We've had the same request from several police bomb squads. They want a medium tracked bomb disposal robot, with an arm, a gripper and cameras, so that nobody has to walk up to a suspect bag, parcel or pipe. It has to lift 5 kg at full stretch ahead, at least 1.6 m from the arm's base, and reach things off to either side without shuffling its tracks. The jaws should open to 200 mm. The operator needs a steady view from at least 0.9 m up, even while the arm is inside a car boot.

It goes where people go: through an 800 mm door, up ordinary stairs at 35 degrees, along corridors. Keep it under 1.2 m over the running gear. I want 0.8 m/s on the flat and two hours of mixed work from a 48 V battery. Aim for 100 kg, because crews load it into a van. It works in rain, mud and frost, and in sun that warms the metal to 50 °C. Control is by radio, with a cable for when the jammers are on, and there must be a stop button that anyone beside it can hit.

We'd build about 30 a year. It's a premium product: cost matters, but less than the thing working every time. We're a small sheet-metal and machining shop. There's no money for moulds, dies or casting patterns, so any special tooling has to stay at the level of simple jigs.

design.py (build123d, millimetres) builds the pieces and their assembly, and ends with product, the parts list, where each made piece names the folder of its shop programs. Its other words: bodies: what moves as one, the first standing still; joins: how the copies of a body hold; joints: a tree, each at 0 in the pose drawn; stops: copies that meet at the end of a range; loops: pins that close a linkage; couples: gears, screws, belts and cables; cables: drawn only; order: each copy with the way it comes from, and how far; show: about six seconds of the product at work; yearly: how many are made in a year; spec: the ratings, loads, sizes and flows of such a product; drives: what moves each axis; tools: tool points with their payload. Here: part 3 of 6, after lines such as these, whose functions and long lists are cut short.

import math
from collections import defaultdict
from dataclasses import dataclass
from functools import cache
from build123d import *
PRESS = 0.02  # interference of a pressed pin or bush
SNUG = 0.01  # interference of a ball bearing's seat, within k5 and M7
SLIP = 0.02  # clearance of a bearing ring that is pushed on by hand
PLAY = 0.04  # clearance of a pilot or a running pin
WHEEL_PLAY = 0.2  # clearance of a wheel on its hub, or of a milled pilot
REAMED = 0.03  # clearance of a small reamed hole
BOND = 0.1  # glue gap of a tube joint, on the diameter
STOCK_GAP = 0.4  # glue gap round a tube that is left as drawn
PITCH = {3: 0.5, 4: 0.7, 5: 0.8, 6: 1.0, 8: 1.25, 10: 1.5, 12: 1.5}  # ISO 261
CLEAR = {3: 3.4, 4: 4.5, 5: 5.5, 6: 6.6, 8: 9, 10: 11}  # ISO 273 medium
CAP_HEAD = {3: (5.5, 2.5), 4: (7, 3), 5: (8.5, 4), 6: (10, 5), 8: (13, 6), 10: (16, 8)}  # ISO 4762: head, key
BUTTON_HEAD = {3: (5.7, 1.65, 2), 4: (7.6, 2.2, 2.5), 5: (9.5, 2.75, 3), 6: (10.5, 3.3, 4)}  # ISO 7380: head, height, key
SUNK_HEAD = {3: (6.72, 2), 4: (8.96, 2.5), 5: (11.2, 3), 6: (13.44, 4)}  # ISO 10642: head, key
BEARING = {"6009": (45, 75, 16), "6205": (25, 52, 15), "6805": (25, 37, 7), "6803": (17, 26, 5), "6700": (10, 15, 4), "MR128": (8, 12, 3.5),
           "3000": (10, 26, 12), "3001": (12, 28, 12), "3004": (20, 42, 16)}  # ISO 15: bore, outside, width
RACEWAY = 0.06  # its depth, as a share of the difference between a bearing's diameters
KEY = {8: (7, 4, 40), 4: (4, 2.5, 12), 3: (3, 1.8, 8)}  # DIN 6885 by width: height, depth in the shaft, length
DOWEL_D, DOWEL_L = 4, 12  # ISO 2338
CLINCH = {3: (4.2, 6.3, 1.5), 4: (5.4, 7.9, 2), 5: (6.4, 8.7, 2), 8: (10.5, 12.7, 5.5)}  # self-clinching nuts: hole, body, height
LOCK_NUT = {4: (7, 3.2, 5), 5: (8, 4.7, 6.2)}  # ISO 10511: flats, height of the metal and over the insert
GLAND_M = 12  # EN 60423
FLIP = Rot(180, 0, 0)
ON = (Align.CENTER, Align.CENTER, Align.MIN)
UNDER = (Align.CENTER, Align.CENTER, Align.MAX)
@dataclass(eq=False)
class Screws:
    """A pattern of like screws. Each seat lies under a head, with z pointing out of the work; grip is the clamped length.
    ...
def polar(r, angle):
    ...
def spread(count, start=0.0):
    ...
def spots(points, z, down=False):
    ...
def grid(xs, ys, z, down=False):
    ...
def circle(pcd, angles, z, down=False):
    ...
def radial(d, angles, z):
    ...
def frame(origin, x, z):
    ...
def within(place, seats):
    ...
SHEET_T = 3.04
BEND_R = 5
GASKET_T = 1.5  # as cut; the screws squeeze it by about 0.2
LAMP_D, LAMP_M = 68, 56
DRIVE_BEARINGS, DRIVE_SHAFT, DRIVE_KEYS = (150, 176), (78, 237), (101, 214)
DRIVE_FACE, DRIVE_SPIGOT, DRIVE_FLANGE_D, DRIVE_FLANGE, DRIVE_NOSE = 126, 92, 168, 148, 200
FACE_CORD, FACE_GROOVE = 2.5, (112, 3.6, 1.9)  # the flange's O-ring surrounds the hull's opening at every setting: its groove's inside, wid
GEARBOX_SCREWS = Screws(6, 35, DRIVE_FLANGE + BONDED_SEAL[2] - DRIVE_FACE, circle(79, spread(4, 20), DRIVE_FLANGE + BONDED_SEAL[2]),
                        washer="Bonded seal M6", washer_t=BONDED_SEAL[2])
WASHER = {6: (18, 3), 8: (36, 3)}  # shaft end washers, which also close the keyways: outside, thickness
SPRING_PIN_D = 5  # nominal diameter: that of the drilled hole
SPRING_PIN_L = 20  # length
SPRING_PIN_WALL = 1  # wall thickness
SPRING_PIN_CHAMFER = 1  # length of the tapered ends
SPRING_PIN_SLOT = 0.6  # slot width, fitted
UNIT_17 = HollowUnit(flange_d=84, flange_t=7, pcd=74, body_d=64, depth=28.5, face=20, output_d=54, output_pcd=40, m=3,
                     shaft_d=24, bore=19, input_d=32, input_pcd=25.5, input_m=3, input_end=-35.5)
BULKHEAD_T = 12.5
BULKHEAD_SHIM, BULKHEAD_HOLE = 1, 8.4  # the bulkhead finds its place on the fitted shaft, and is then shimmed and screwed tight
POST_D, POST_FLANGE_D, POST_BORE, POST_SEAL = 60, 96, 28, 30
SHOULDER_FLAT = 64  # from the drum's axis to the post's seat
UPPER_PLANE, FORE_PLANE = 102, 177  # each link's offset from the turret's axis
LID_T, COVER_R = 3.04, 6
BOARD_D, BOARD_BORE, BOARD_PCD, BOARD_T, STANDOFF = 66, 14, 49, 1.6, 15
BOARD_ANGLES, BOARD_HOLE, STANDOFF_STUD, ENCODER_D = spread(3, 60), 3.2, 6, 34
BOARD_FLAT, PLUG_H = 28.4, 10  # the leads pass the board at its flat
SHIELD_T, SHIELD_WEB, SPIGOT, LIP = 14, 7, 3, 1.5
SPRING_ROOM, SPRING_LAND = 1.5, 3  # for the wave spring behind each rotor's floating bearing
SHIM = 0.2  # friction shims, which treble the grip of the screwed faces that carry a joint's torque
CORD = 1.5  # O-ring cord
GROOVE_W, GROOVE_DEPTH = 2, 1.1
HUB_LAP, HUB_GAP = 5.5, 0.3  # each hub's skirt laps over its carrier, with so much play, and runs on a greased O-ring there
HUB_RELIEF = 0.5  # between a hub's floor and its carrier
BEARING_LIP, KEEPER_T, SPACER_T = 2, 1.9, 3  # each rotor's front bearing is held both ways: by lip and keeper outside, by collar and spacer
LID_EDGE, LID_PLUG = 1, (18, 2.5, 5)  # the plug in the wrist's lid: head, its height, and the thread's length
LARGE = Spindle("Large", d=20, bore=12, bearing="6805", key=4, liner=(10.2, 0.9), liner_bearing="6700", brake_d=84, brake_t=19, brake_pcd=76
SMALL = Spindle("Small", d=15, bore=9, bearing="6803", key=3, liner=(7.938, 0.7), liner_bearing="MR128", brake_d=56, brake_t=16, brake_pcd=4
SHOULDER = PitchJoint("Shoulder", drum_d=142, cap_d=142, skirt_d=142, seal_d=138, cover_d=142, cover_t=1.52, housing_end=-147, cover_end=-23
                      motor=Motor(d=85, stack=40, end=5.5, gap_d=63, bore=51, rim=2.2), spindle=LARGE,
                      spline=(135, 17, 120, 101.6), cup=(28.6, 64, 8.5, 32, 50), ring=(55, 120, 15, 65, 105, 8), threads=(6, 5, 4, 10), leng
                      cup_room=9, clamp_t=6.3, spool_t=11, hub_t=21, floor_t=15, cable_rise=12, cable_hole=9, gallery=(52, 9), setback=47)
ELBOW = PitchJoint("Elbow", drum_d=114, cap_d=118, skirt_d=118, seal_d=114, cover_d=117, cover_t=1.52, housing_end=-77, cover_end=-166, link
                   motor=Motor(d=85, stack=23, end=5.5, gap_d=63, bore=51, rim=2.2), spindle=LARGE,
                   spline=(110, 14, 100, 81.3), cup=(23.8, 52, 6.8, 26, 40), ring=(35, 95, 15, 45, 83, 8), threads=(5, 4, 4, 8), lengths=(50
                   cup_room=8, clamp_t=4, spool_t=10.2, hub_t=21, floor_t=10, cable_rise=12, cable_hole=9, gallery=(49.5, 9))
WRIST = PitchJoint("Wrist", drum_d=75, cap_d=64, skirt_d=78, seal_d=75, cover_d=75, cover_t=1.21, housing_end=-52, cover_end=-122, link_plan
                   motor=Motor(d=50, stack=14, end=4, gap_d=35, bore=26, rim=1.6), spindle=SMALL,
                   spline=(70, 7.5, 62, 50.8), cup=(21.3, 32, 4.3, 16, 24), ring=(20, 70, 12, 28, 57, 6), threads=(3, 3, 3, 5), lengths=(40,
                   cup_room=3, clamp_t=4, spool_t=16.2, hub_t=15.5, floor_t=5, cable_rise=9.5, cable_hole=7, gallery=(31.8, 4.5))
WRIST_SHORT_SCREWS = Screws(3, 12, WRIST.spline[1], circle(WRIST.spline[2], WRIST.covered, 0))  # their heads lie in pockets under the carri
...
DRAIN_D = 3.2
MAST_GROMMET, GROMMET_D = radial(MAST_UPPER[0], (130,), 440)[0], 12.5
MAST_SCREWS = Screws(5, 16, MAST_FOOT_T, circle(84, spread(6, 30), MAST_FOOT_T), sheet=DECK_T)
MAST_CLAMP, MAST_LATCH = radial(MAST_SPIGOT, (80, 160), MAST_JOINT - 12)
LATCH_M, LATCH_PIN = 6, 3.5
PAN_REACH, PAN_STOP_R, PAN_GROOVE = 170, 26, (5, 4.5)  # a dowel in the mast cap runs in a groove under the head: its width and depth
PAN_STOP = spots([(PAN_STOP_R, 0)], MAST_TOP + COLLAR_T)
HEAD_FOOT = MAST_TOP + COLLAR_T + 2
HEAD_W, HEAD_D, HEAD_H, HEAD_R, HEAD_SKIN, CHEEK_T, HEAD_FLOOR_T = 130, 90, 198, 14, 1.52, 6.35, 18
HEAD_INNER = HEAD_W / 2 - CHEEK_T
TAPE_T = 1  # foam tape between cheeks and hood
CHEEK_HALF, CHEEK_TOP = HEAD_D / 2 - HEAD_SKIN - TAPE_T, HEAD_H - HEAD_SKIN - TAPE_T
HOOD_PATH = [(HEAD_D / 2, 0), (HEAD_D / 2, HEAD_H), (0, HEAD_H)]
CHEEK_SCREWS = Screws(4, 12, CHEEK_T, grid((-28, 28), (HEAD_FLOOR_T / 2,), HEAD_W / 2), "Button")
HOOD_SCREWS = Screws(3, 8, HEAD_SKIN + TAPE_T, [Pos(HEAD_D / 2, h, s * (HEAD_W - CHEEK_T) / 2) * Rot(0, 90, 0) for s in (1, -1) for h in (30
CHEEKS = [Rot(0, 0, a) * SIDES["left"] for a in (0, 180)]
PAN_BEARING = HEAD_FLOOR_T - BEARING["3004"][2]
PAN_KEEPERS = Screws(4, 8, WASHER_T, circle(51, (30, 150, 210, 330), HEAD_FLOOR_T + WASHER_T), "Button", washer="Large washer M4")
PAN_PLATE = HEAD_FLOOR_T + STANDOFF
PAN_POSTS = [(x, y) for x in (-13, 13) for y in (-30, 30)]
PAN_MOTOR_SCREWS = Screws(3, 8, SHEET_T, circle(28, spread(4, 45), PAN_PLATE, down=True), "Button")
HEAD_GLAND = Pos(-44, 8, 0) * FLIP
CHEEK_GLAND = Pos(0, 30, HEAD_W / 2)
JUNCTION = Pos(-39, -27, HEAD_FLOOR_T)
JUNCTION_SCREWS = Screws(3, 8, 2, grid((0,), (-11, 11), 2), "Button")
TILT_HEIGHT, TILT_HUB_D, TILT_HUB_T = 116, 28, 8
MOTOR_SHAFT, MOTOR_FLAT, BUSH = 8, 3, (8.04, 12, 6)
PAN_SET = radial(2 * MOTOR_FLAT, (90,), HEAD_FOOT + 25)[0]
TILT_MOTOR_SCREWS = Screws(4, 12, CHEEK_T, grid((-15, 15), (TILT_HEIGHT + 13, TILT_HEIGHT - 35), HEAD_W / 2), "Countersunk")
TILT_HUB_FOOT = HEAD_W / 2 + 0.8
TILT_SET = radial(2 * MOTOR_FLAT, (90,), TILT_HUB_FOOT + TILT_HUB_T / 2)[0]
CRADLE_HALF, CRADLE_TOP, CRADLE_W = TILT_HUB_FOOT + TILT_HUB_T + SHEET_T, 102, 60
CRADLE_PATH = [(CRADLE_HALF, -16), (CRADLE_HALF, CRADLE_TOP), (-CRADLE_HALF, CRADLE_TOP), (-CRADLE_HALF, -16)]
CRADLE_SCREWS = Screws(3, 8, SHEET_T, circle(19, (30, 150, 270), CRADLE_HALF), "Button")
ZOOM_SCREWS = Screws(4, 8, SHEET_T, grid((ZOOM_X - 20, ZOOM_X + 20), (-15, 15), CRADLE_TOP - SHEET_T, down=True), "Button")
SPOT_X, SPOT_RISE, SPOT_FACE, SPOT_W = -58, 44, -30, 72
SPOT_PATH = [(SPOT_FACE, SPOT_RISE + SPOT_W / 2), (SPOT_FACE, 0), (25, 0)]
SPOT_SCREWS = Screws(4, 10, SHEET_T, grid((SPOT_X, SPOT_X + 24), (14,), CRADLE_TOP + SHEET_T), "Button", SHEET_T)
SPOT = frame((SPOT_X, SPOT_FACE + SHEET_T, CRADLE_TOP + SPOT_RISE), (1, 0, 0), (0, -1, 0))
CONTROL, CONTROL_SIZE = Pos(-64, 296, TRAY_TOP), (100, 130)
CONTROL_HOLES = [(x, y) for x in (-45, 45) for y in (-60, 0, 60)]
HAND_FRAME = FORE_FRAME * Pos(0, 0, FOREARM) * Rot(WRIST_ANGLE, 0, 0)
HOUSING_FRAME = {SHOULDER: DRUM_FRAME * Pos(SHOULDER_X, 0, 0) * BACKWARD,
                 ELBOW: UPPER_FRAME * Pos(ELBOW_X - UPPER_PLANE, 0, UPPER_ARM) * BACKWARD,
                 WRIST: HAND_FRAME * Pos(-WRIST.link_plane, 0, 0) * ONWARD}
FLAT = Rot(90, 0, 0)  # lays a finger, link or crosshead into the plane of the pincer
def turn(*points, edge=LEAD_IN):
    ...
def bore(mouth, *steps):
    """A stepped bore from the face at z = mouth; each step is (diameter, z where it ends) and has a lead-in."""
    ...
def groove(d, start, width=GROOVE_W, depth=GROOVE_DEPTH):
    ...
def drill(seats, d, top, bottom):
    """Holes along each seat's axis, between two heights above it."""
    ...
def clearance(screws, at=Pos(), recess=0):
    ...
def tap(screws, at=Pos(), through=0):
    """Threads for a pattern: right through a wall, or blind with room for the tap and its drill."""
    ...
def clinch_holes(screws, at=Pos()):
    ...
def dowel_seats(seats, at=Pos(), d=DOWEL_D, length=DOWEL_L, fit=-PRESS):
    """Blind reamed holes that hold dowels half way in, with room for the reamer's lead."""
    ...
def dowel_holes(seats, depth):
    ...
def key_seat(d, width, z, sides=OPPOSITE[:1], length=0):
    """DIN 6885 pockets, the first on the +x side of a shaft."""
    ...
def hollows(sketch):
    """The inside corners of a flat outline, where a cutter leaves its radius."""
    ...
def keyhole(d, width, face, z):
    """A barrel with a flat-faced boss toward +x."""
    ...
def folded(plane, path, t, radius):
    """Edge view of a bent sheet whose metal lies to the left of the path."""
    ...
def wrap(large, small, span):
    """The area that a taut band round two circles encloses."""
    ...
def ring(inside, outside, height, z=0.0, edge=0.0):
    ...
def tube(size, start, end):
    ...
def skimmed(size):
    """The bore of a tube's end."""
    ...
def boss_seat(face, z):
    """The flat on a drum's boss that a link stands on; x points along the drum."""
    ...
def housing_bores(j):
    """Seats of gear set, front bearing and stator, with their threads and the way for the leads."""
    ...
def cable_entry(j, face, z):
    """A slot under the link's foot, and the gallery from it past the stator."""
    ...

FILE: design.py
def make_shoulder_housing():
    j = SHOULDER
    with BuildPart() as housing:
        turn((0, j.housing_end), (j.shield_d, j.housing_end), (j.shield_d, j.seam), (j.drum_d, j.seam), (j.drum_d, LIP), (0, LIP))
        housing_bores(j)
        drill(CORE_HOLES, CORE_D, 0, j.housing_end)
        drill([POST_SEAT], POST_D + 0.2, 0, -10)
        clearance(POST_SCREWS, POST_SEAT, recess=j.drum_d)
        dowel_seats(POST_DOWELS, POST_SEAT * FLIP, POST_DOWEL[0], POST_DOWEL[1] + 1, REAMED)
        cable_entry(j, SHOULDER_FLAT, -SHOULDER_X)
        tap(VENT)
        drill(VENT.seats, VENT.m - PITCH[VENT.m], 0, -j.drum_d / 4)
    return housing.part


def make_elbow_housing():
    j = ELBOW
    with BuildPart() as housing:
        extrude(keyhole(j.drum_d, SOCKET_FLANGE_D, j.boss_face, j.housing_end), LIP - j.housing_end)
        housing_bores(j)
        tap(SOCKET_SCREWS, boss_seat(j.boss_face, UPPER_PLANE - ELBOW_X))
        dowel_seats(SOCKET_DOWELS, boss_seat(j.boss_face, UPPER_PLANE - ELBOW_X))
        cable_entry(j, j.boss_face, UPPER_PLANE - ELBOW_X)
    return housing.part

def make_wrist_housing():
    j = WRIST
    with BuildPart() as housing:
        extrude(keyhole(j.drum_d, BRACKET_WIDTH, BRACKET[0], j.housing_end), LIP - j.housing_end)
        housing_bores(j)
        tap(WRIST_SHORT_SCREWS)
        tap(BRACKET_SCREWS, HOUSING_FRAME[j].inverse() * HAND_FRAME)
        dowel_seats(BRACKET_DOWELS, HOUSING_FRAME[j].inverse() * HAND_FRAME)
        with BuildSketch(Plane(Pos(0, LEAD_WAY[1]) * boss_seat(BRACKET[0], LEAD_SLOT[0]))):
            SlotOverall(*LEAD_SLOT[1:])
        extrude(amount=LEAD_SLOT_FLOOR - BRACKET[0], mode=Mode.SUBTRACT)
        drill([Pos(*LEAD_WAY)], j.gallery[1], LEAD_SLOT[0], j.housing_end)
    return housing.part


def carrier(j):
    """Holds the circular spline down, and carries the output bearing and the hub's seal."""
    room, spigot, throat, seat = round(j.spline[3]) + j.cup_room, j.spline[0], j.ring[4] - 2 * j.threads[1], j.ring[1] + PLAY
    rebate = [(d, j.face - HUB_LAP - 0.5) for d in (j.drum_d, j.seal_d) if j.seal_d < j.drum_d]
    with BuildPart() as piece:
        turn((room, 0), (spigot, 0), (spigot, LIP + 0.2), (j.drum_d, LIP + 0.2), *rebate, *groove(j.seal_d, j.hub_seal), (j.seal_d, j.face),
             (seat, j.face), (seat, j.seat), (throat, j.seat), (throat, j.cup[0] + 1), (room, j.cup[0] + 1))
        clearance(j.spline_screws, recess=j.face)
        if j is WRIST:
            clearance(WRIST_SHORT_SCREWS, recess=WRIST_SHORT_SCREWS.m + 0.5)
        tap(j.ring_screws, through=j.spool_t if room > j.ring[4] else 0)
    return piece.part


def spool(j):
    """Joins the flexspline to the output bearing's inner ring."""
    liner, d, low, high = j.spindle.liner_seat, j.ring[3] + 2 * j.threads[1] + 2, j.cup[3] - PLAY, j.ring[0] - PLAY
    foot, top, blind = j.cup[0] + SHIM, j.seat - SHIM, j is WRIST
    with BuildPart() as piece:
        turn((liner, foot - SPIGOT), (low, foot - SPIGOT), (low, foot), (d, foot), (d, top), (high, top), (high, j.seat + 2), (liner, j.seat + 2))
        tap(j.cup_screws, through=0 if blind else j.spool_t + 2)
        tap(j.hub_screws, through=0 if blind else j.spool_t)
    return piece.part


def clamp_ring(j):
    """Spreads the load of the cup's screws over its boss."""
    _, boss, boss_t, inside, _ = j.cup
    with BuildPart() as piece:
        add(ring(inside, boss, j.clamp_t, j.cup[0] - boss_t - j.clamp_t, edge=0.3))
        clearance(j.cup_screws)
    return piece.part


def hub(j, screws, dowels):
    """The output: a shallow cup with a skirt round the carrier's seal, and a boss that reaches further back."""
    under, hem, start, channel_end = j.face + HUB_RELIEF, j.face - HUB_LAP, j.link_plane - j.boss_width / 2, j.cap_d / 2 - 16
    with BuildPart() as piece:
        extrude(keyhole(j.cap_d, j.boss_width, j.boss_face, under), j.top - under)
        extrude(keyhole(j.skirt_d, j.boss_width, j.boss_face, hem), under + 2 - hem)
        bore(hem, (j.seal_d + HUB_GAP, under))
        with BuildSketch(Plane.XY.offset(start)):
            Rectangle(j.boss_face, j.boss_width, align=(Align.MIN, Align.CENTER))
            Circle(j.drum_d / 2 + LIP, mode=Mode.SUBTRACT)
        extrude(amount=hem - start)
        with Locations((0, 0, under)):
            Cylinder(j.ring[3] / 2 + j.threads[1] + 1, under - j.face - SHIM, align=UNDER)
            Cylinder((j.ring[0] - PLAY) / 2, 2.5, align=UNDER)
        bore(j.top, (j.cap_d - 20, j.floor), (j.ring[0] - 3, j.face - 2))
        clearance(j.hub_screws)
        tap(j.lid_screws)
        tap(screws, boss_seat(j.boss_face, j.link_plane))
        dowel_seats(dowels, boss_seat(j.boss_face, j.link_plane))
        if j.channel_floor < j.floor:  # the cable lies in a channel across a thick floor
            with BuildSketch(Plane.XY.offset(j.channel_floor)):
                SlotCenterPoint((channel_end / 2, 0), (channel_end, 0), j.channel_w)
            extrude(amount=j.floor_t, mode=Mode.SUBTRACT)
        drill([boss_seat(j.boss_face, j.cable_level)], j.cable_hole, 0, channel_end - j.boss_face)
    return piece.part


def lid(j):
    with BuildPart() as piece:
        with Locations((0, 0, j.top + GASKET_T)):
            Cylinder(j.cap_d / 2, LID_T, align=ON)
        chamfer(piece.edges().sort_by(Axis.Z)[-1], LID_EDGE)
        clearance(j.lid_screws)
        if j is SHOULDER:
            tap(TEST_PORT, through=LID_T)
        if j is WRIST:
            drill([Pos(0, 0, j.top + GASKET_T)], GLAND_M, LID_T, 0)
    return piece.part


def lid_gasket(j):
    with BuildPart() as piece:
        add(ring(j.cap_d - 20, j.cap_d, GASKET_T, j.top))
        drill(j.lid_screws.seats, CLEAR[j.lid_screws.m], 0, -j.lid_screws.grip)
    return piece.part


def shaft_keys(j):
    return j.hub_foot / 2 - 0.2, j.brake_face - j.spindle.brake_t / 2


def liner_bearing_seat(s, end):
    """Corners of the pocket in a rotor shaft's end, whose bearing keeps the liner and its encoder ring on the axis."""
    _, d, width = BEARING[s.liner_bearing]
    return (d - SNUG, end), (d - SNUG, end + width), (s.bore, end + width)


def rotor_shaft(j):
    s, journal = j.spindle, BEARING[j.spindle.bearing][0]
    end, seat, rotor, rear = s.d - PLAY, journal + SNUG, j.motor.bore - PLAY, j.housing_end + SPIGOT
    waist = groove(journal + 2.5, j.stack_top + 5, j.setback, (journal + 2.5 - s.d) / 2)[::-1] if j.setback else ()  # the post's screws pass it
    with BuildPart() as piece:
        turn((s.bore, 0), (end, 0), (end, j.hub_foot), (seat, j.hub_foot), (seat, j.front_bearing), (journal + 2.5, j.front_bearing), *waist,
             (journal + 2.5, j.stack_top + 2), (j.motor.bore + 4, j.stack_top + 2), (j.motor.bore + 4, j.stack_top), (rotor, j.stack_top), (rotor, j.stack_foot),
             (journal + 2.5, j.stack_foot), (journal + 2.5, rear), (seat, rear), (seat, j.brake_face), (end, j.brake_face), (end, j.shaft_end),
             *liner_bearing_seat(s, j.shaft_end))
        for z in shaft_keys(j):
            key_seat(s.d, s.key, z)
    return piece.part


def keeper(s):
    """Holds the outer ring of a rotor's front bearing in its seat."""
    d = BEARING[s.bearing][1]
    with BuildPart() as piece:
        add(ring(d - 2.5, d + 17, KEEPER_T))
        clearance(s.keeper_screws)
    return piece.part


def rotor_spacer(s):
    """Passes the wave generator's thrust to the front bearing's inner ring."""
    journal = BEARING[s.bearing][0]
    return ring(journal + 0.1, journal + 2.8, SPACER_T)


def shield(j):
    """Closes the motor, carries the floating rear bearing and the brake, and seals the cover."""
    back, seat, spigot = j.housing_end - SHIELD_T, BEARING[j.spindle.bearing][1] + SLIP, j.motor.d - PLAY
    well, floor, throat = round(j.shield_d) - 4 * j.threads[2] - 3, j.rear_bearing - SPRING_ROOM, round(seat) - 2 * SPRING_LAND
    with BuildPart() as piece:
        turn((well, back), (j.shield_d, back), *groove(j.shield_d, j.cover_seal), (j.shield_d, j.housing_end), (spigot, j.housing_end),
             (spigot, j.housing_end + SPIGOT), (seat, j.housing_end + SPIGOT), (seat, floor), (throat, floor), (throat, j.brake_face), (well, j.brake_face))
        clearance(j.shield_screws)
        tap(j.spindle.brake_screws, Pos(0, 0, j.brake_face) * FLIP, through=SHIELD_WEB + SPIGOT if j.spindle is LARGE else 0)
        tap(j.cover_screws)
        drill([Pos(j.gallery[0], 0, 0)], j.gallery[1], j.housing_end, back)
        if j is WRIST:
            drill([Pos(*LEAD_WAY)], j.gallery[1], j.housing_end, back)
    return piece.part


def liner(j):
    """Keeps the cable off the spinning shaft, and brings the output's angle back to the encoder."""
    stock, wall = j.spindle.liner
    return ring(stock - 2 * wall, j.spindle.liner_d, j.seat + 2 - j.liner_end, j.liner_end)


def cover(j):
    r, length = j.cover_d / 2, j.seam - j.cover_end - 0.2
    with BuildPart() as piece:
        revolve(folded(Plane.XZ, [(0, 0), (r, 0), (r, length)], j.cover_t, COVER_R), Axis.Z)
        clearance(j.cover_screws, Pos(0, 0, -j.cover_end))
        if j is ELBOW:
            drill([Pos(0, 0, -j.cover_end) * ELBOW_VENT], CLEAR[VENT.m], 0, -2 * j.cover_t)
    return piece.part


def make_large_keeper():
    return keeper(LARGE)


def make_small_keeper():
    return keeper(SMALL)


def make_large_spacer():
    return rotor_spacer(LARGE)


def make_small_spacer():
    return rotor_spacer(SMALL)


def make_shoulder_carrier():
    return carrier(SHOULDER)


def make_shoulder_spool():
    return spool(SHOULDER)


def make_shoulder_clamp_ring():
    return clamp_ring(SHOULDER)


def make_shoulder_hub():
    return hub(SHOULDER, SOCKET_SCREWS, SOCKET_DOWELS)


def make_shoulder_lid():
    return lid(SHOULDER)


def make_shoulder_gasket():
    return lid_gasket(SHOULDER)


def make_shoulder_rotor_shaft():
    return rotor_shaft(SHOULDER)


def make_shoulder_shield():
    return shield(SHOULDER)


def make_shoulder_liner():
    return liner(SHOULDER)


def make_shoulder_cover():
    return cover(SHOULDER)


def make_elbow_carrier():
    return carrier(ELBOW)


def make_elbow_spool():
    return spool(ELBOW)


def make_elbow_clamp_ring():
    return clamp_ring(ELBOW)


def make_elbow_hub():
    return hub(ELBOW, ROOT_SCREWS, ROOT_DOWELS)


def make_elbow_lid():
    return lid(ELBOW)


def make_elbow_gasket():
    return lid_gasket(ELBOW)


def make_elbow_rotor_shaft():
    return rotor_shaft(ELBOW)


def make_elbow_shield():
    return shield(ELBOW)


def make_elbow_liner():
    return liner(ELBOW)


def make_elbow_cover():
    return cover(ELBOW)


def make_wrist_carrier():
    return carrier(WRIST)


def make_wrist_spool():
    return spool(WRIST)


def make_wrist_clamp_ring():
    return clamp_ring(WRIST)


def make_wrist_hub():
    return hub(WRIST, WRIST_COLLAR_SCREWS, WRIST_DOWELS)


def make_wrist_lid():
    return lid(WRIST)


def make_wrist_gasket():
    return lid_gasket(WRIST)


def make_wrist_rotor_shaft():
    return rotor_shaft(WRIST)


def make_wrist_shield():
    return shield(WRIST)


def make_wrist_liner():
    return liner(WRIST)


def make_wrist_cover():
    return cover(WRIST)


# ================================================================ arm tubes
def make_arm_socket():
    seat, inside = UPPER_TUBE[0] + STOCK_GAP, UPPER_TUBE[0] - 2 * UPPER_TUBE[1]
    with BuildPart() as socket:
        turn((SOCKET_D, 0), (SOCKET_FLANGE_D, 0), (SOCKET_FLANGE_D, COLLAR_T), (SOCKET_D, COLLAR_T), (SOCKET_D, SOCKET_LENGTH), (seat, SOCKET_LENGTH),
             (seat, SOCKET_FLOOR), (inside, SOCKET_FLOOR), (inside, COLLAR_T))
        clearance(SOCKET_SCREWS)
        clearance(SOCKET_PINS)
        dowel_holes(SOCKET_DOWELS, COLLAR_T)
    return socket.part


def arm_tube(size, ends, inset):
    tube(size, ends[0].position.Z + inset, ends[1].position.Z - inset)


def plug_seats(size, start, end, depth):
    bore(start, (skimmed(size), start + depth + 1))
    bore(end, (skimmed(size), end - depth - 1))


def make_upper_arm_tube():
    with BuildPart() as piece:
        arm_tube(UPPER_TUBE, UPPER_ENDS, SOCKET_FLOOR)
        for end in UPPER_ENDS:
            tap(SOCKET_PINS, end, through=UPPER_TUBE[1] + 1)
    return piece.part


def make_root_foot():
    plug, top = ROOT_BORE - BOND, ROOT_FOOT_T + COLLAR_PLUG
    with BuildPart() as foot:
        turn((ROOT_HOLE, 0), (ROOT_D, 0), (ROOT_D, ROOT_FOOT_T), (plug, ROOT_FOOT_T), (plug, top), (ROOT_FOOT_BORE, top),
             (ROOT_FOOT_BORE, ROOT_SCREWS.grip), (ROOT_HOLE, ROOT_SCREWS.grip))
        clearance(ROOT_SCREWS)
        dowel_holes(ROOT_DOWELS, ROOT_SCREWS.grip)
        drill([Pos(ELBOW.cable_level - ELBOW.link_plane, 0, 0)], ELBOW.cable_hole, ROOT_SCREWS.grip, 0)
        tap(ROOT_PINS, through=4)
    return foot.part


def make_forearm_root():
    length = FIRST_COLLAR - ELBOW.boss_face
    with BuildPart() as root:
        turn((ROOT_BORE, ROOT_FOOT_T), (ROOT_D, ROOT_FOOT_T), (ROOT_D, length - COLLAR_T), (FIRST_COLLAR_D, length - COLLAR_T), (FIRST_COLLAR_D, length), (ROOT_BORE, length))
        clearance(ROOT_PINS)
        tap(FIRST_COLLAR_SCREWS, Pos(0, 0, length), through=COLLAR_T)
    return root.part


def collar(size, flange_d, pins, face):
    """A flange whose plug is bonded and pinned in a tube; face gives the corners between the bore and the flange's rim."""
    plug = skimmed(size) - BOND
    inside = round(plug) - 7
    turn(*face(inside), (flange_d, 0), (flange_d, COLLAR_T), (plug, COLLAR_T), (plug, COLLAR_T + COLLAR_PLUG), (inside, COLLAR_T + COLLAR_PLUG))
    tap(pins, through=5)


def spigot_face(d):
    return lambda inside: ((inside, -SPIGOT), (d - PLAY, -SPIGOT), (d - PLAY, 0))


def make_first_collar():
    with BuildPart() as piece:
        collar(MIDDLE_TUBE, FIRST_COLLAR_D, MIDDLE_PINS, spigot_face(ROOT_BORE))
        clearance(FIRST_COLLAR_SCREWS)
    return piece.part


def make_second_collar():
    with BuildPart() as piece:
        collar(MIDDLE_TUBE, SECOND_COLLAR_D, MIDDLE_PINS, lambda inside: ((inside, SPIGOT + 1), (COLLAR_PILOT, SPIGOT + 1), (COLLAR_PILOT, 0)))
        tap(SECOND_COLLAR_SCREWS, FLIP, through=COLLAR_T)
    return piece.part


def make_third_collar():
    with BuildPart() as piece:
        collar(FRONT_TUBE, SECOND_COLLAR_D, FRONT_PINS, spigot_face(COLLAR_PILOT))
        clearance(SECOND_COLLAR_SCREWS)
    return piece.part


def make_wrist_collar():
    with BuildPart() as piece:
        collar(FRONT_TUBE, WRIST_COLLAR_D, FRONT_PINS, lambda inside: ((inside, COLLAR_T - 1), (inside + 9, 0)))
        clearance(WRIST_COLLAR_SCREWS)
        dowel_holes(WRIST_DOWELS, COLLAR_T)
    return piece.part


def forearm_tube(size, ends, pins):
    with BuildPart() as piece:
        arm_tube(size, ends, COLLAR_T)
        plug_seats(size, ends[0].position.Z + COLLAR_T, ends[1].position.Z - COLLAR_T, COLLAR_PLUG)
        for end in ends:
            clearance(pins, end)
    return piece.part


def make_middle_tube():
    return forearm_tube(MIDDLE_TUBE, MIDDLE_ENDS, MIDDLE_PINS)


def make_front_tube():
    return forearm_tube(FRONT_TUBE, FRONT_ENDS, FRONT_PINS)


# ================================================================ wrist roll and gripper
def make_wrist_bracket():
    with BuildPart() as bracket:
        with BuildSketch(Plane.XY.offset(BRACKET[0])) as outline:
            Circle(ROLL_D / 2)
            Rectangle(BRACKET_REACH, BRACKET_WIDTH, align=(Align.MAX, Align.CENTER))
            fillet(hollows(outline), 9)
        extrude(amount=BRACKET[1] - BRACKET[0])
        with Locations((0, 0, BRACKET[1])):
            Cylinder((ROLL_BORE - WHEEL_PLAY) / 2, LIP, align=ON)
        bore(BRACKET[1] + LIP, (64, BRACKET[0] + 5))
        clearance(BRACKET_SCREWS, recess=6)
        dowel_holes(BRACKET_DOWELS, BRACKET[1] - BRACKET[0])
        with BuildSketch(Plane.XY.offset(BRACKET[0])):
            with Locations((BRACKET_POCKET[0], -LEAD_WAY[1])):
                SlotOverall(BRACKET_POCKET[1], LEAD_SLOT[2])
        extrude(amount=BRACKET_POCKET_TOP - BRACKET[0], mode=Mode.SUBTRACT)
        drill([BRACKET_WAY], WAY_D, 0, -BRACKET_REACH)
        tap(WAY_PLUG)
        clearance(ROLL_BACK_SCREWS)
    return bracket.part


def make_roll_housing():
    m, flange, body = ROLL_MOTOR, UNIT_17.flange_d + 0.4, UNIT_17.body_d + PLAY
    with BuildPart() as housing:
        turn((ROLL_BORE, BRACKET[1]), (ROLL_D, BRACKET[1]), (ROLL_D, ROLL_RING), (ROLL_RING_D - 4, ROLL_RING), (ROLL_RING_D, ROLL_RING + 2),
             (ROLL_RING_D, ROLL_FRONT - 2), (ROLL_RING_D - 4, ROLL_FRONT), (flange, ROLL_FRONT), (flange, ROLL_SEAT), (body, ROLL_SEAT), (body, ROLL_SEAT - 15),
             (m.d - 2 * m.rim, ROLL_SEAT - 15), (m.d - 2 * m.rim, ROLL_STACK + m.stack), (m.d + PLAY, ROLL_STACK + m.stack), (m.d + PLAY, ROLL_PLATE[1]), (ROLL_BORE, ROLL_PLATE[1]))
        tap(ROLL_BACK_SCREWS)
        tap(ROLL_UNIT_SCREWS)
        clearance(ROLL_PLATE_SCREWS)
        drill([ROLL_GLAND], GLAND_M, 0, -8)
        drill([ROLL_GLAND], GLAND_M + 8, 2, 0)
    return housing.part


def make_roll_sleeve():
    m, tail, pilot = ROLL_MOTOR, SMALL.d - PLAY, UNIT_17.input_d + PLAY
    back, end, top = ROLL_INPUT - SLEEVE_SCREWS.grip, ROLL_PLATE[0] - SMALL.brake_t - 8, ROLL_STACK + m.stack
    with BuildPart() as sleeve:
        turn(*liner_bearing_seat(SMALL, end)[::-1], (tail, end), (tail, back), (m.bore - PLAY, back), (m.bore - PLAY, top), (m.bore + 4, top), (m.bore + 4, ROLL_INPUT + 2),
             (pilot, ROLL_INPUT + 2), (pilot, ROLL_INPUT), (SMALL.bore, ROLL_INPUT))
        clearance(SLEEVE_SCREWS)
        key_seat(SMALL.d, SMALL.key, ROLL_PLATE[0] - SMALL.brake_t / 2)
    return sleeve.part


def make_brake_plate():
    back, front = ROLL_PLATE
    with BuildPart() as plate:
        turn((SMALL.d + 5, back), (ROLL_BORE - PLAY, back), (ROLL_BORE - PLAY, front), (SMALL.d + 5, front))
        tap(SMALL.brake_screws, Pos(0, 0, back) * FLIP, through=front - back)
        tap(ROLL_PLATE_SCREWS)
        drill([Pos(ROLL_GALLERY, 0, 0)], WRIST.gallery[1], front, back)
    return plate.part


def make_seal_ring():
    body, top = UNIT_17.body_d + 0.1, ROLL_FRONT + SEAL_RING_T
    with BuildPart() as piece:
        turn((body, ROLL_FRONT), (SEAL_RING_D, ROLL_FRONT), (SEAL_RING_D, top), (UNIT_17.body_d + 4, top), (UNIT_17.body_d + 4, SEAL_RING_END),
             (BASE_D + 0.2, SEAL_RING_END), (BASE_D + 0.2, HAND_FACE), (body, HAND_FACE))
        clearance(ROLL_UNIT_SCREWS)
    return piece.part


def make_gripper_base():
    liner_d, pilot, floor = SMALL.liner_seat, UNIT_17.shaft_d + 5 - PLAY, HAND_FACE + HAND_SCREWS.grip
    with BuildPart() as base:
        turn((liner_d, HAND_FACE - LIP), (pilot, HAND_FACE - LIP), (pilot, HAND_FACE), (BASE_D, HAND_FACE), *groove(BASE_D, HAND_FACE + 2), (BASE_D, BASE_END),
             (BASE_BORE, BASE_END), (BASE_BORE, NECK_START), (BASE_BORE - 1.6, NECK_START), (BASE_BORE - 1.6, floor), (liner_d, floor))
        clearance(HAND_SCREWS)
        clearance(NECK_SCREWS)
        drill([STALK], BUNG_HOLE, 0, -8)
        drill(within(STALK, FOOT_SCREWS.seats), FOOT_SCREWS.m, 0, -FOOT_SCREWS.length - 4)
    return base.part


def make_gripper_neck():
    seat, room = BEARING["3000"][1] - SNUG, GRIP_MOTOR_D + 1
    with BuildPart() as neck:
        turn((room, NECK_START), (BASE_BORE - PLAY, NECK_START), (BASE_BORE - PLAY, BASE_END), (NECK_D, BASE_END), (NECK_D, NECK_END), (seat, NECK_END),
             (seat, GRIP_BEARING), (GRIP_PILOT + PLAY, GRIP_BEARING), (GRIP_PILOT + PLAY, GRIP_MOTOR_FACE), (room, GRIP_MOTOR_FACE))
        clearance(GRIP_MOTOR_SCREWS, recess=20)
        tap(PALM_SCREWS)
        tap(NECK_SCREWS, through=9)
    return neck.part


def make_palm():
    x, z = FINGER_PIVOT
    with BuildPart() as palm:
        with BuildSketch(Plane.XZ) as outline:
            with Locations((0, NECK_END)):
                Rectangle(PALM_WIDTH, z + 9 - NECK_END, align=(Align.CENTER, Align.MIN))
            fillet(outline.vertices().group_by(Axis.Y)[-1], 9)
            with Locations((-x, z), (x, z)):
                Circle((FINGER_PIN - PRESS) / 2, mode=Mode.SUBTRACT)
        extrude(amount=PALM_THICK / 2, both=True)
        with Locations((0, 0, PALM_FLOOR)):
            Box(PALM_WIDTH, PALM_GAP, 100, align=ON, mode=Mode.SUBTRACT)
        drill([Pos()], 15, PALM_FLOOR, NECK_END)
        drill([Pos()], THRUST_D + 2, THRUST_FACE + 0.3, NECK_END)
        clearance(PALM_SCREWS)
    return palm.part


def make_lead_screw():
    tail, stop, seat = GRIP_BEARING - TANG_DEPTH, CROSSHEAD_Z - CROSSHEAD_T / 2 - 0.1, BEARING["3000"][0] + SNUG
    with BuildPart() as screw:
        turn((0, tail), (seat, tail), (seat, NECK_END), (THRUST_D, NECK_END), (THRUST_D, THRUST_FACE), (14, THRUST_FACE), (14, stop),
             (7.6, stop), (7.6, stop + 3), (LEAD_M, stop + 3), (LEAD_M, LEAD_END - 1), (LEAD_M - 2, LEAD_END), (0, LEAD_END))
        with Locations((0, 0, tail)):
            Box(2 * LEAD_M, TANG + 0.1, TANG_DEPTH, align=ON, mode=Mode.SUBTRACT)
    return screw.part


def make_crosshead():
    with BuildPart() as head:
        with BuildSketch():
            SlotCenterToCenter(2 * CROSSHEAD_PIN, CROSSHEAD_T)
        extrude(amount=LUG_T / 2, both=True)
        Box(LEAD_M + 8, CROSSHEAD_T, PALM_GAP - 0.1)
        drill([FLAT], LEAD_M, CROSSHEAD_T, -CROSSHEAD_T)
        drill(grid((-CROSSHEAD_PIN, CROSSHEAD_PIN), (0,), 0), LINK_PIN + REAMED, LUG_T, -LUG_T)
    return head.part


def make_finger():
    face, back = HEEL[0], Vector(KNEE) + Vector(13, 1)
    lug = polar(FINGER_LUG, LUG_ANGLE)
    with BuildPart() as finger:
        with BuildSketch() as blade:
            with BuildLine():
                ThreePointArc((face, 0), (0, face), (-face, 0))
                Polyline((-face, 0), (-face, 22), back, (FINGER_TIP * Pos(5, 0)).position, FINGER_TIP.position, KNEE)
                jaw = Line(KNEE, HEEL)
                Line(HEEL, (face, 0))
            make_face()
            fillet(blade.vertices().sort_by_distance(back)[0], 60)
            fillet(hollows(blade), 3.5)
            with Locations(*[jaw @ (k / 13) + Vector(-2, 0) for k in range(4, 11)]):  # serration
                Circle(3.5, mode=Mode.SUBTRACT)
        extrude(amount=FINGER_T / 2, both=True)
        with BuildSketch() as web:
            add(blade.sketch)
            with Locations(Rot(0, 0, LUG_ANGLE)):
                add(wrap(-face - 0.5, LINK_W / 2 + 1, FINGER_LUG))
            fillet(hollows(web), 3.5)
        extrude(amount=LUG_T / 2, both=True)
        drill([Pos()], FINGER_PIN + REAMED, FINGER_T, -FINGER_T)
        drill([Pos(*lug)], LINK_PIN + REAMED, FINGER_T, -FINGER_T)
        tap(TOOL_SCREWS)
    return finger.part


def make_finger_link():
    with BuildPart() as link:
        with BuildSketch():
            with Locations((LINK_LENGTH / 2, 0)):
                SlotCenterToCenter(LINK_LENGTH, LINK_W)
        extrude(amount=SHEET_T)
        drill(grid((0, LINK_LENGTH), (0,), 0), LINK_PIN - PRESS, SHEET_T, 0)
    return link.part


def jaw_pad(length):
    with BuildPart() as pad:
        with BuildSketch():
            RectangleRounded(FINGER_T, length, 2)
        extrude(amount=PAD_T)
    return pad.part


def make_finger_pad():
    return jaw_pad(PAD_LENGTH)


def make_knee_pad():
    return jaw_pad(KNEE_PAD_LENGTH)


def make_camera_post():
    with BuildPart() as post:
        tube((STALK_D, STALK_WALL), 0, STALK_LENGTH)
    return post.part


def make_post_foot():
    with BuildPart() as foot:
        with BuildSketch(Plane.XY.offset(STALK.position.Z)):
            with Locations((0, BASE_D / 2 + FOOT_H)):
                Rectangle(FOOT_W, FOOT_H + 5.5, align=(Align.CENTER, Align.MAX))
            Circle(BASE_D / 2, mode=Mode.SUBTRACT)
        extrude(amount=FOOT_L / 2, both=True)
        drill([STALK], STALK_HOLE, FOOT_H, -2)
        clearance(FOOT_SCREWS, STALK, recess=FOOT_H)
    return foot.part


def make_post_clamp():
    with BuildPart() as clamp:
        with BuildSketch() as outline:
            Circle(CLAMP_D / 2)
            with Locations((CLAMP_REACH / 2, 0)):
                SlotCenterToCenter(CLAMP_REACH, CLAMP_T)
            fillet(hollows(outline), 5)
        extrude(amount=CLAMP_T)
        drill([Pos()], STALK_HOLE, CLAMP_T, 0)
        clearance(CLAMP_SCREWS)
        drill(radial(STALK_D, (180,), CLAMP_T / 2), 5, CLAMP_D, -2)
    return clamp.part


# ================================================================ mast and head
def make_mast_foot():
    plug = skimmed(MAST_LOWER) - BOND
    inside = round(plug) - 8
    with BuildPart() as foot:
        turn((inside, 0), (MAST_FOOT_D, 0), (MAST_FOOT_D, MAST_FOOT_T), (plug, MAST_FOOT_T), (plug, MAST_FOOT_T + MAST_PLUG), (inside, MAST_FOOT_T + MAST_PLUG))
        clearance(MAST_SCREWS)
        drill(radial(MAST_FOOT_D, (180,), MAST_FOOT_T / 2 - 1), DRAIN_D, 0, -MAST_FOOT_D / 4)
    return foot.part


def make_lower_mast():
    with BuildPart() as mast:
        tube(MAST_LOWER, MAST_FOOT_T, MAST_JOINT - MAST_COLLAR_H)
        plug_seats(MAST_LOWER, MAST_FOOT_T, MAST_JOINT - MAST_COLLAR_H, MAST_PLUG)
    return mast.part


def make_mast_collar():
    low, floor, plug, socket = MAST_JOINT - MAST_COLLAR_H, MAST_JOINT - MAST_LAP, skimmed(MAST_LOWER) - BOND, MAST_SPIGOT + BOND
    inside = round(plug) - 7
    with BuildPart() as piece:
        turn((inside, low - MAST_PLUG), (plug, low - MAST_PLUG), (plug, low), (MAST_COLLAR_D, low), (MAST_COLLAR_D, MAST_JOINT), (socket, MAST_JOINT),
             *groove(socket, MAST_SEAL, depth=-GROOVE_DEPTH)[::-1], (socket, floor), (inside, floor))
        drill([MAST_CLAMP], 5, 10, -2)
        drill([MAST_LATCH], LATCH_M, 10, -2)
    return piece.part


def make_upper_mast():
    (d, wall), foot, step = MAST_UPPER, MAST_JOINT - MAST_LAP, MAST_JOINT + 1
    with BuildPart() as mast:
        turn((d - 2 * wall, foot), (MAST_SPIGOT - 1, foot), (MAST_SPIGOT, foot + 1.5), (MAST_SPIGOT, step), (d, step), (d, MAST_TOP), (d - 2 * wall, MAST_TOP), edge=0)
        bore(MAST_TOP, (skimmed(MAST_UPPER), MAST_TOP - MAST_PLUG - 1))
        drill([MAST_GROMMET], GROMMET_D, 1, -6)
        drill([MAST_LATCH], LATCH_PIN + 0.1, 1, -6)
    return mast.part

def make_mast_cap():
    plug, seat, top = skimmed(MAST_UPPER) - BOND, BEARING["3004"][0] + SNUG, HEAD_FOOT + PAN_PLATE - 3
    inside, socket = round(plug) - 8, MOTOR_SHAFT + REAMED
    with BuildPart() as cap:
        turn((socket, MAST_TOP - 3), (inside, MAST_TOP - 3), (inside, MAST_TOP - MAST_PLUG), (plug, MAST_TOP - MAST_PLUG), (plug, MAST_TOP), (MAST_UPPER[0], MAST_TOP),
             (MAST_UPPER[0], MAST_TOP + COLLAR_T), (25, MAST_TOP + COLLAR_T), (25, HEAD_FOOT + PAN_BEARING), (seat, HEAD_FOOT + PAN_BEARING),
             *groove(seat, HEAD_FOOT + HEAD_FLOOR_T, 1.3, 0.51), (seat, top), (socket, top))  # DIN 471, 20
        drill([PAN_SET], 4, 10, -2)
        dowel_seats(PAN_STOP)
    return cap.part


def make_head_floor():
    seat, (width, depth) = BEARING["3004"][1], PAN_GROOVE
    reach = PAN_REACH - math.degrees((width - DOWEL_D) / 2 / PAN_STOP_R)
    with BuildPart() as floor:
        Box(2 * HEAD_INNER, HEAD_D - 2 * HEAD_SKIN, HEAD_FLOOR_T, align=ON)
        bore(HEAD_FLOOR_T, (seat - SNUG, PAN_BEARING))
        drill([Pos()], seat - 4, PAN_BEARING, 0)
        tap(PAN_KEEPERS)
        tap(Screws(3, STANDOFF_STUD, 0, spots(PAN_POSTS, HEAD_FLOOR_T)))
        tap(JUNCTION_SCREWS, JUNCTION)
        for cheek_frame in CHEEKS:
            tap(CHEEK_SCREWS, cheek_frame)
        drill([HEAD_GLAND], GLAND_M, 0, -HEAD_FLOOR_T)
        drill(grid((48,), (-16, 16), 0), DRAIN_D, HEAD_FLOOR_T, 0)
        with BuildSketch():
            with BuildLine(mode=Mode.PRIVATE):
                track = CenterArc((0, 0), PAN_STOP_R, -reach, 2 * reach)
            SlotArc(track, width)
        extrude(amount=depth, mode=Mode.SUBTRACT)
    return floor.part


def make_pan_plate():
    with BuildPart() as plate:
        with BuildSketch(Plane.XY.offset(PAN_PLATE)):
            RectangleRounded(40, 72, 5)
            Circle(10.2, mode=Mode.SUBTRACT)
        extrude(amount=SHEET_T)
        clearance(PAN_MOTOR_SCREWS)
        drill(spots(PAN_POSTS, PAN_PLATE), CLEAR[3], SHEET_T, 0)
    return plate.part


def cheek():
    with BuildSketch(Plane.XY.offset(HEAD_INNER)) as outline:
        Rectangle(2 * CHEEK_HALF, CHEEK_TOP, align=(Align.CENTER, Align.MIN))
        fillet(outline.vertices().group_by(Axis.Y)[-1], HEAD_R - TAPE_T)
    extrude(outline.sketch, CHEEK_T)
    drill([Pos(0, TILT_HEIGHT, HEAD_INNER)], BUSH[1] - PRESS, CHEEK_T, 0)
    clearance(CHEEK_SCREWS)
    for side in (0, 180):
        tap(HOOD_SCREWS, Rot(0, side, 0))


def make_motor_cheek():
    with BuildPart() as piece:
        cheek()
        clearance(TILT_MOTOR_SCREWS)
    return piece.part


def make_idle_cheek():
    with BuildPart() as piece:
        cheek()
        drill([CHEEK_GLAND], GLAND_M, 0, -CHEEK_T)
    return piece.part


def make_head_hood():
    with BuildPart() as hood:
        extrude(folded(Plane.XY, HOOD_PATH, HEAD_SKIN, HEAD_R), HEAD_W / 2, both=True)
        clearance(HOOD_SCREWS)
    return hood.part


def make_tilt_hub():
    with BuildPart() as piece:
        turn((MOTOR_SHAFT + REAMED, TILT_HUB_FOOT), (TILT_HUB_D, TILT_HUB_FOOT), (TILT_HUB_D, TILT_HUB_FOOT + TILT_HUB_T), (MOTOR_SHAFT + REAMED, TILT_HUB_FOOT + TILT_HUB_T))
        tap(CRADLE_SCREWS, through=TILT_HUB_T)
        drill([TILT_SET], 4, TILT_HUB_D, -2)
    return piece.part


def shaft_flat(start, end):
    """The flat for a set screw on the +y side of a gear motor's shaft or a pivot."""
    with Locations((0, MOTOR_FLAT, start)):
        Box(MOTOR_SHAFT, MOTOR_SHAFT, end - start, align=(Align.CENTER, Align.MIN, Align.MIN), mode=Mode.SUBTRACT)


def make_tilt_pin():
    head, end = HEAD_INNER - 0.2, TILT_HUB_FOOT + TILT_HUB_T - 0.2
    with BuildPart() as pin:
        turn((0, head - 6), (14, head - 6), (14, head), (MOTOR_SHAFT, head), (MOTOR_SHAFT, end), (0, end))
        shaft_flat(TILT_HUB_FOOT, end)
    return pin.part


def make_cradle():
    with BuildPart() as cradle:
        extrude(folded(Plane.XZ, CRADLE_PATH, SHEET_T, BEND_R), CRADLE_W / 2, both=True)
        with BuildSketch(Plane.YZ):  # the arms taper to their pivots
            Polygon((-14, -16), (14, -16), (14, 30), (CRADLE_W / 2, CRADLE_TOP - 22), (CRADLE_W / 2, CRADLE_TOP + 1), (-CRADLE_W / 2, CRADLE_TOP + 1),
                    (-CRADLE_W / 2, CRADLE_TOP - 22), (-14, 30), align=None)
        extrude(amount=CRADLE_HALF + 1, both=True, mode=Mode.INTERSECT)
        for cheek_frame in CHEEKS:
            clearance(CRADLE_SCREWS, cheek_frame)
        clearance(ZOOM_SCREWS)
        clinch_holes(SPOT_SCREWS)
    return cradle.part


def make_lamp_bracket():
    with BuildPart() as bracket:
        extrude(folded(Plane((SPOT_X, 0, CRADLE_TOP), x_dir=(0, 1, 0), z_dir=(1, 0, 0)), SPOT_PATH, SHEET_T, BEND_R), SPOT_W / 2, both=True)
        fillet(bracket.edges().filter_by(Axis.Y).group_by(Axis.Z)[-1], SPOT_W / 2 - 6)
        drill([SPOT], LAMP_M + 0.4, SHEET_T, 0)
        clearance(SPOT_SCREWS)
    return bracket.part


# ================================================================ boards
def make_joint_board():
    with BuildPart() as board:
        Cylinder(BOARD_D / 2, BOARD_T, align=ON)
        Hole(BOARD_BORE / 2)
        drill(circle(BOARD_PCD, BOARD_ANGLES, 0), BOARD_HOLE, BOARD_T, 0)
        split(bisect_by=Plane.YZ.offset(BOARD_FLAT), keep=Keep.BOTTOM)
    return board.part


def make_control_board():
    with BuildPart() as board:
        Box(*CONTROL_SIZE, BOARD_T, align=ON)
        drill(spots(CONTROL_HOLES, 0), BOARD_HOLE, BOARD_T, 0)
    return board.part


# ================================================================ bought parts
def hex_socket(key, top, depth):
    with BuildSketch(Plane.XY.offset(top)) as hexagon:
        RegularPolygon(key / 2, 6, major_radius=False)
    extrude(hexagon.sketch, -depth, mode=Mode.SUBTRACT)


def make_cap_screw(m, length):
    head, key = CAP_HEAD[m]
    with BuildPart() as screw:
        turn((0, -length), (m, -length), (m, 0), (head, 0), (head, 0.9 * m), (head - 0.2 * m, m), (0, m), edge=0)
        hex_socket(key, m, 0.55 * m)
    return screw.part


def make_button_screw(m, length):
    head, height, key = BUTTON_HEAD[m]
    with BuildPart() as screw:
        turn((0, -length), (m, -length), (m, 0), (head, 0), (head, 0.15 * height), (0.82 * head, 0.65 * height), (0.5 * head, height), (0, height), edge=0)
        hex_socket(key, height, 0.6 * height)
    return screw.part


def make_countersunk_screw(m, length):
    head, key = SUNK_HEAD[m]
    with BuildPart() as screw:
        turn((0, -length), (m, -length), (m, (m - head) / 2), (head, 0), (0, 0), edge=0)
        hex_socket(key, 0, 0.4 * m)
    return screw.part


def make_set_screw(m, length):
    with BuildPart() as screw:
        Cylinder(m / 2, length, align=UNDER)
        hex_socket(m / 2, 0, m / 2)
    return screw.part


def make_thumb_screw():
    with BuildPart() as screw:
        turn((0, 0), (5, 0), (5, 9), (9, 9), (9, 13), (16, 13), (16, 18), (0, 18))
    return screw.part


def make_index_plunger():  # drawn latched; its knob draws the pin back against a spring inside
    with BuildPart() as plunger:
        turn((0, -3.5), (LATCH_PIN, -3.5), (LATCH_PIN, 0.5), (LATCH_M, 0.5), (LATCH_M, 6.2), (9, 6.2), (9, 13), (16, 13), (16, 18), (0, 18))
    return plunger.part


def make_nut(m, flats, height):
    with BuildPart() as nut:
        with BuildSketch():
            RegularPolygon(flats / 2, 6, major_radius=False)
            Circle(m / 2, mode=Mode.SUBTRACT)
        extrude(amount=height)
    return nut.part


def make_lock_nut(m):
    flats, metal, height = LOCK_NUT[m]
    with BuildPart() as nut:
        add(make_nut(m, flats, metal))
        turn((m, metal), (flats - 0.5, metal), (0.8 * flats, height), (m, height), edge=0)
    return nut.part


def make_clinch_nut(m):
    shank, body, height = CLINCH[m]
    with BuildPart() as nut:
        turn((m, -0.9), (shank, -0.9), (shank, 0), (body, 0), (body, height), (m, height), edge=0)
    return nut.part


def make_end_washer(m):
    return ring(m + 0.4, *WASHER[m])


def make_slotted_shim():
    with BuildPart() as shim:
        with BuildSketch():
            RectangleRounded(BULKHEAD_T + 4, 20, 2)
            with Locations((-BULKHEAD_T / 2, 0)):
                SlotCenterToCenter(BULKHEAD_T, CLEAR[6], mode=Mode.SUBTRACT)
        extrude(amount=BULKHEAD_SHIM)
    return shim.part


def make_wave_spring(number, t):
    """Three waves, which press on a bearing's outer ring."""
    outside, swing = BEARING[number][1] - 0.5, (SPRING_ROOM + 0.2 - t) / 2
    with BuildLine():
        edges = [Spline([(*polar(d / 2, a), swing * (1 + math.cos(math.radians(3 * a)))) for a in spread(36)], periodic=True) for d in (outside - 5, outside)]
    with BuildPart() as spring:
        add(Solid.extrude(Face.make_surface_from_curves(*[edge.edge() for edge in edges]), (0, 0, t)))
    return spring.part


def make_standoff():
    with BuildPart() as post:
        with BuildSketch():
            RegularPolygon(2.75, 6, major_radius=False)
        extrude(amount=STANDOFF)
        Cylinder(1.5, STANDOFF_STUD, align=UNDER)
        drill([Pos()], 3, STANDOFF, STANDOFF - 8)
    return post.part


def make_dowel(d, length):
    return ring(0, d, length, edge=0.4)


def make_spring_pin_pin():
    with BuildPart() as pin:
        with Locations((0, 0, -SPRING_PIN_L / 2)):
            Cylinder(SPRING_PIN_D / 2, SPRING_PIN_L)
            chamfer(pin.edges().filter_by(GeomType.CIRCLE), SPRING_PIN_CHAMFER, 0.5 * SPRING_PIN_WALL)
            Cylinder(SPRING_PIN_D / 2 - SPRING_PIN_WALL, SPRING_PIN_L, mode=Mode.SUBTRACT)
        with Locations((0, -SPRING_PIN_D / 2, -SPRING_PIN_L / 2)):
            Box(SPRING_PIN_SLOT, SPRING_PIN_D, SPRING_PIN_L, mode=Mode.SUBTRACT)
    return pin.part


def make_key(width, length=0):
    height, _, usual = KEY[width]
    with BuildPart() as key:
        with BuildSketch():
            SlotOverall(length or usual, width)
        extrude(amount=height)
    return key.part


def make_circlip(groove_d, t, lug, back, gap):
    r = groove_d / 2
    with BuildPart() as clip:
        with BuildSketch():
            with Locations((0, 0.2 * back)):
                Circle(r + 0.8 * back)
            Rectangle(gap + 9, r + lug, align=(Align.CENTER, Align.MAX))
            Circle(r + lug, mode=Mode.INTERSECT)
            Circle(r, mode=Mode.SUBTRACT)
            Rectangle(gap, r + 2 * lug, align=(Align.CENTER, Align.MAX), mode=Mode.SUBTRACT)
        extrude(amount=t)
    return clip.part


def make_bore_circlip(groove_d, t, lug, back, gap):
    r = groove_d / 2
    with BuildPart() as clip:
        with BuildSketch():
            Circle(r)
            with Locations((0, -0.2 * back)):
                Circle(r - 0.8 * back, mode=Mode.SUBTRACT)
            Rectangle(gap + 9, r, align=(Align.CENTER, Align.MAX))
            Circle(r, mode=Mode.INTERSECT)
            Circle(r - lug, mode=Mode.SUBTRACT)
            Rectangle(gap, r, align=(Align.CENTER, Align.MAX), mode=Mode.SUBTRACT)
        extrude(amount=t)
    return clip.part


def make_inner_ring(number):
    inside, outside, width = BEARING[number]
    land = inside + 0.32 * (outside - inside)
    with BuildPart() as piece:
        turn((inside, 0), (land, 0), *groove(land, 0.3 * width, 0.4 * width, RACEWAY * (outside - inside)), (land, width), (inside, width), edge=0.2)
    return piece.part


def make_outer_ring(number):  # the balls, which run in the inner ring's groove, and their seals are drawn as part of this ring
    inside, outside, width = BEARING[number]
    seal, race = inside + 0.32 * (outside - inside) + 0.1, outside - 0.3 * (outside - inside)
    balls = groove(seal, 0.3 * width + 0.05, 0.4 * width - 0.1, RACEWAY * (outside - inside))
    with BuildPart() as piece:
        turn((seal, 0.3), (race, 0.3), (race, 0), (outside, 0), (outside, width), (race, width), (race, width - 0.3), (seal, width - 0.3), *balls[::-1], edge=0.2)
    return piece.part


def make_lip_seal(inside, outside, width, dust_lip=True):
    with BuildPart() as seal:
        turn((inside + 2, 0), (outside, 0), (outside, width), (outside - 3, width), (outside - 3, 1.5), (inside + 4, 1.5), (inside + 4, width - 1), (inside, width - 1),
             (inside, width - 2), edge=0)
        if dust_lip:
            turn((inside, 0), (inside + 3, 0), (inside + 3, 1.4), (inside, 0.5), edge=0)
    return seal.part


def make_o_ring(over):
    """Stretched into the groove of a spigot of that diameter."""
    with BuildPart() as seal:
        Torus(over / 2 - GROOVE_DEPTH + CORD / 2, CORD / 2)
    return seal.part


def make_bore_o_ring(inside):
    """Lying in the groove of a bore of that diameter."""
    with BuildPart() as seal:
        Torus(inside / 2 + GROOVE_DEPTH - CORD / 2, CORD / 2)
    return seal.part


def make_face_o_ring():
    """Lying on the floor of the drive housing's groove."""
    with BuildPart() as seal:
        Torus((FACE_GROOVE[0] + FACE_CORD) / 2, FACE_CORD / 2)
    return seal.part


def make_hood_tape():
    half, top = CHEEK_HALF + TAPE_T, CHEEK_TOP + TAPE_T
    with BuildPart() as tape:
        extrude(folded(Plane.XY.offset(HEAD_INNER), [(half, 0), (half, top), (-half, top), (-half, 0)], TAPE_T, HEAD_R - TAPE_T), CHEEK_T)
        for side in (0, 180):
            clearance(HOOD_SCREWS, Rot(0, side, 0))
    return tape.part


def make_gland():
    with BuildPart() as gland:
        turn((6.5, -8), (GLAND_M, -8), (GLAND_M, 5.5), (16.5, 5.5), (16.5, 17), (GLAND_M, 22), (6.5, 22), edge=0)
        add(make_nut(GLAND_M - 1, 15, 3.5))
    return gland.part


def make_grommet(inside, hole, wall):
    barb, lip = hole + 1.6, hole + 3.5
    with BuildPart() as grommet:
        turn((inside, -wall - 1.5), (hole - 0.5, -wall - 1.5), (barb, -wall), (hole, -wall), (hole, 0), (lip, 0), (lip, 1.5), (inside, 1.5), edge=0)
    return grommet.part


def make_vent_plug():
    with BuildPart() as plug:
        turn((1.5, -VENT.length), (VENT.m, -VENT.length), (VENT.m, 0), (9, 0), (9, 2.5), (1.5, 2.5))
    return plug.part


def make_lid_plug():
    head, height, length = LID_PLUG
    with BuildPart() as plug:
        turn((0, -length), (GLAND_M, -length), (GLAND_M, 0), (head, 0), (head, height), (0, height))
        hex_socket(GLAND_M / 2, height, 4)
    return plug.part


def make_track_motor():
    axis = DRIVE_FACE - 43
    with BuildPart() as case:
        with Locations((0, 0, DRIVE_FACE)):
            Box(90, 90, 86, align=UNDER)
            chamfer(case.edges().filter_by(Axis.Z), 5)
            Cylinder(BEARING["6205"][1] / 2 - PLAY, 2, align=ON)
        with Locations(frame((-45, 0, axis), (0, 1, 0), (-1, 0, 0))):
            Cylinder(38, 240, align=ON)  # planetary stage, and the brake behind the motor
            with Locations((0, 0, 65)):
                Box(80, 80, 125, align=ON)
        drill([Pos()], 40.1, DRIVE_FACE + 2, DRIVE_SHAFT[0] - 2)
        tap(GEARBOX_SCREWS, through=14)
    return case.part
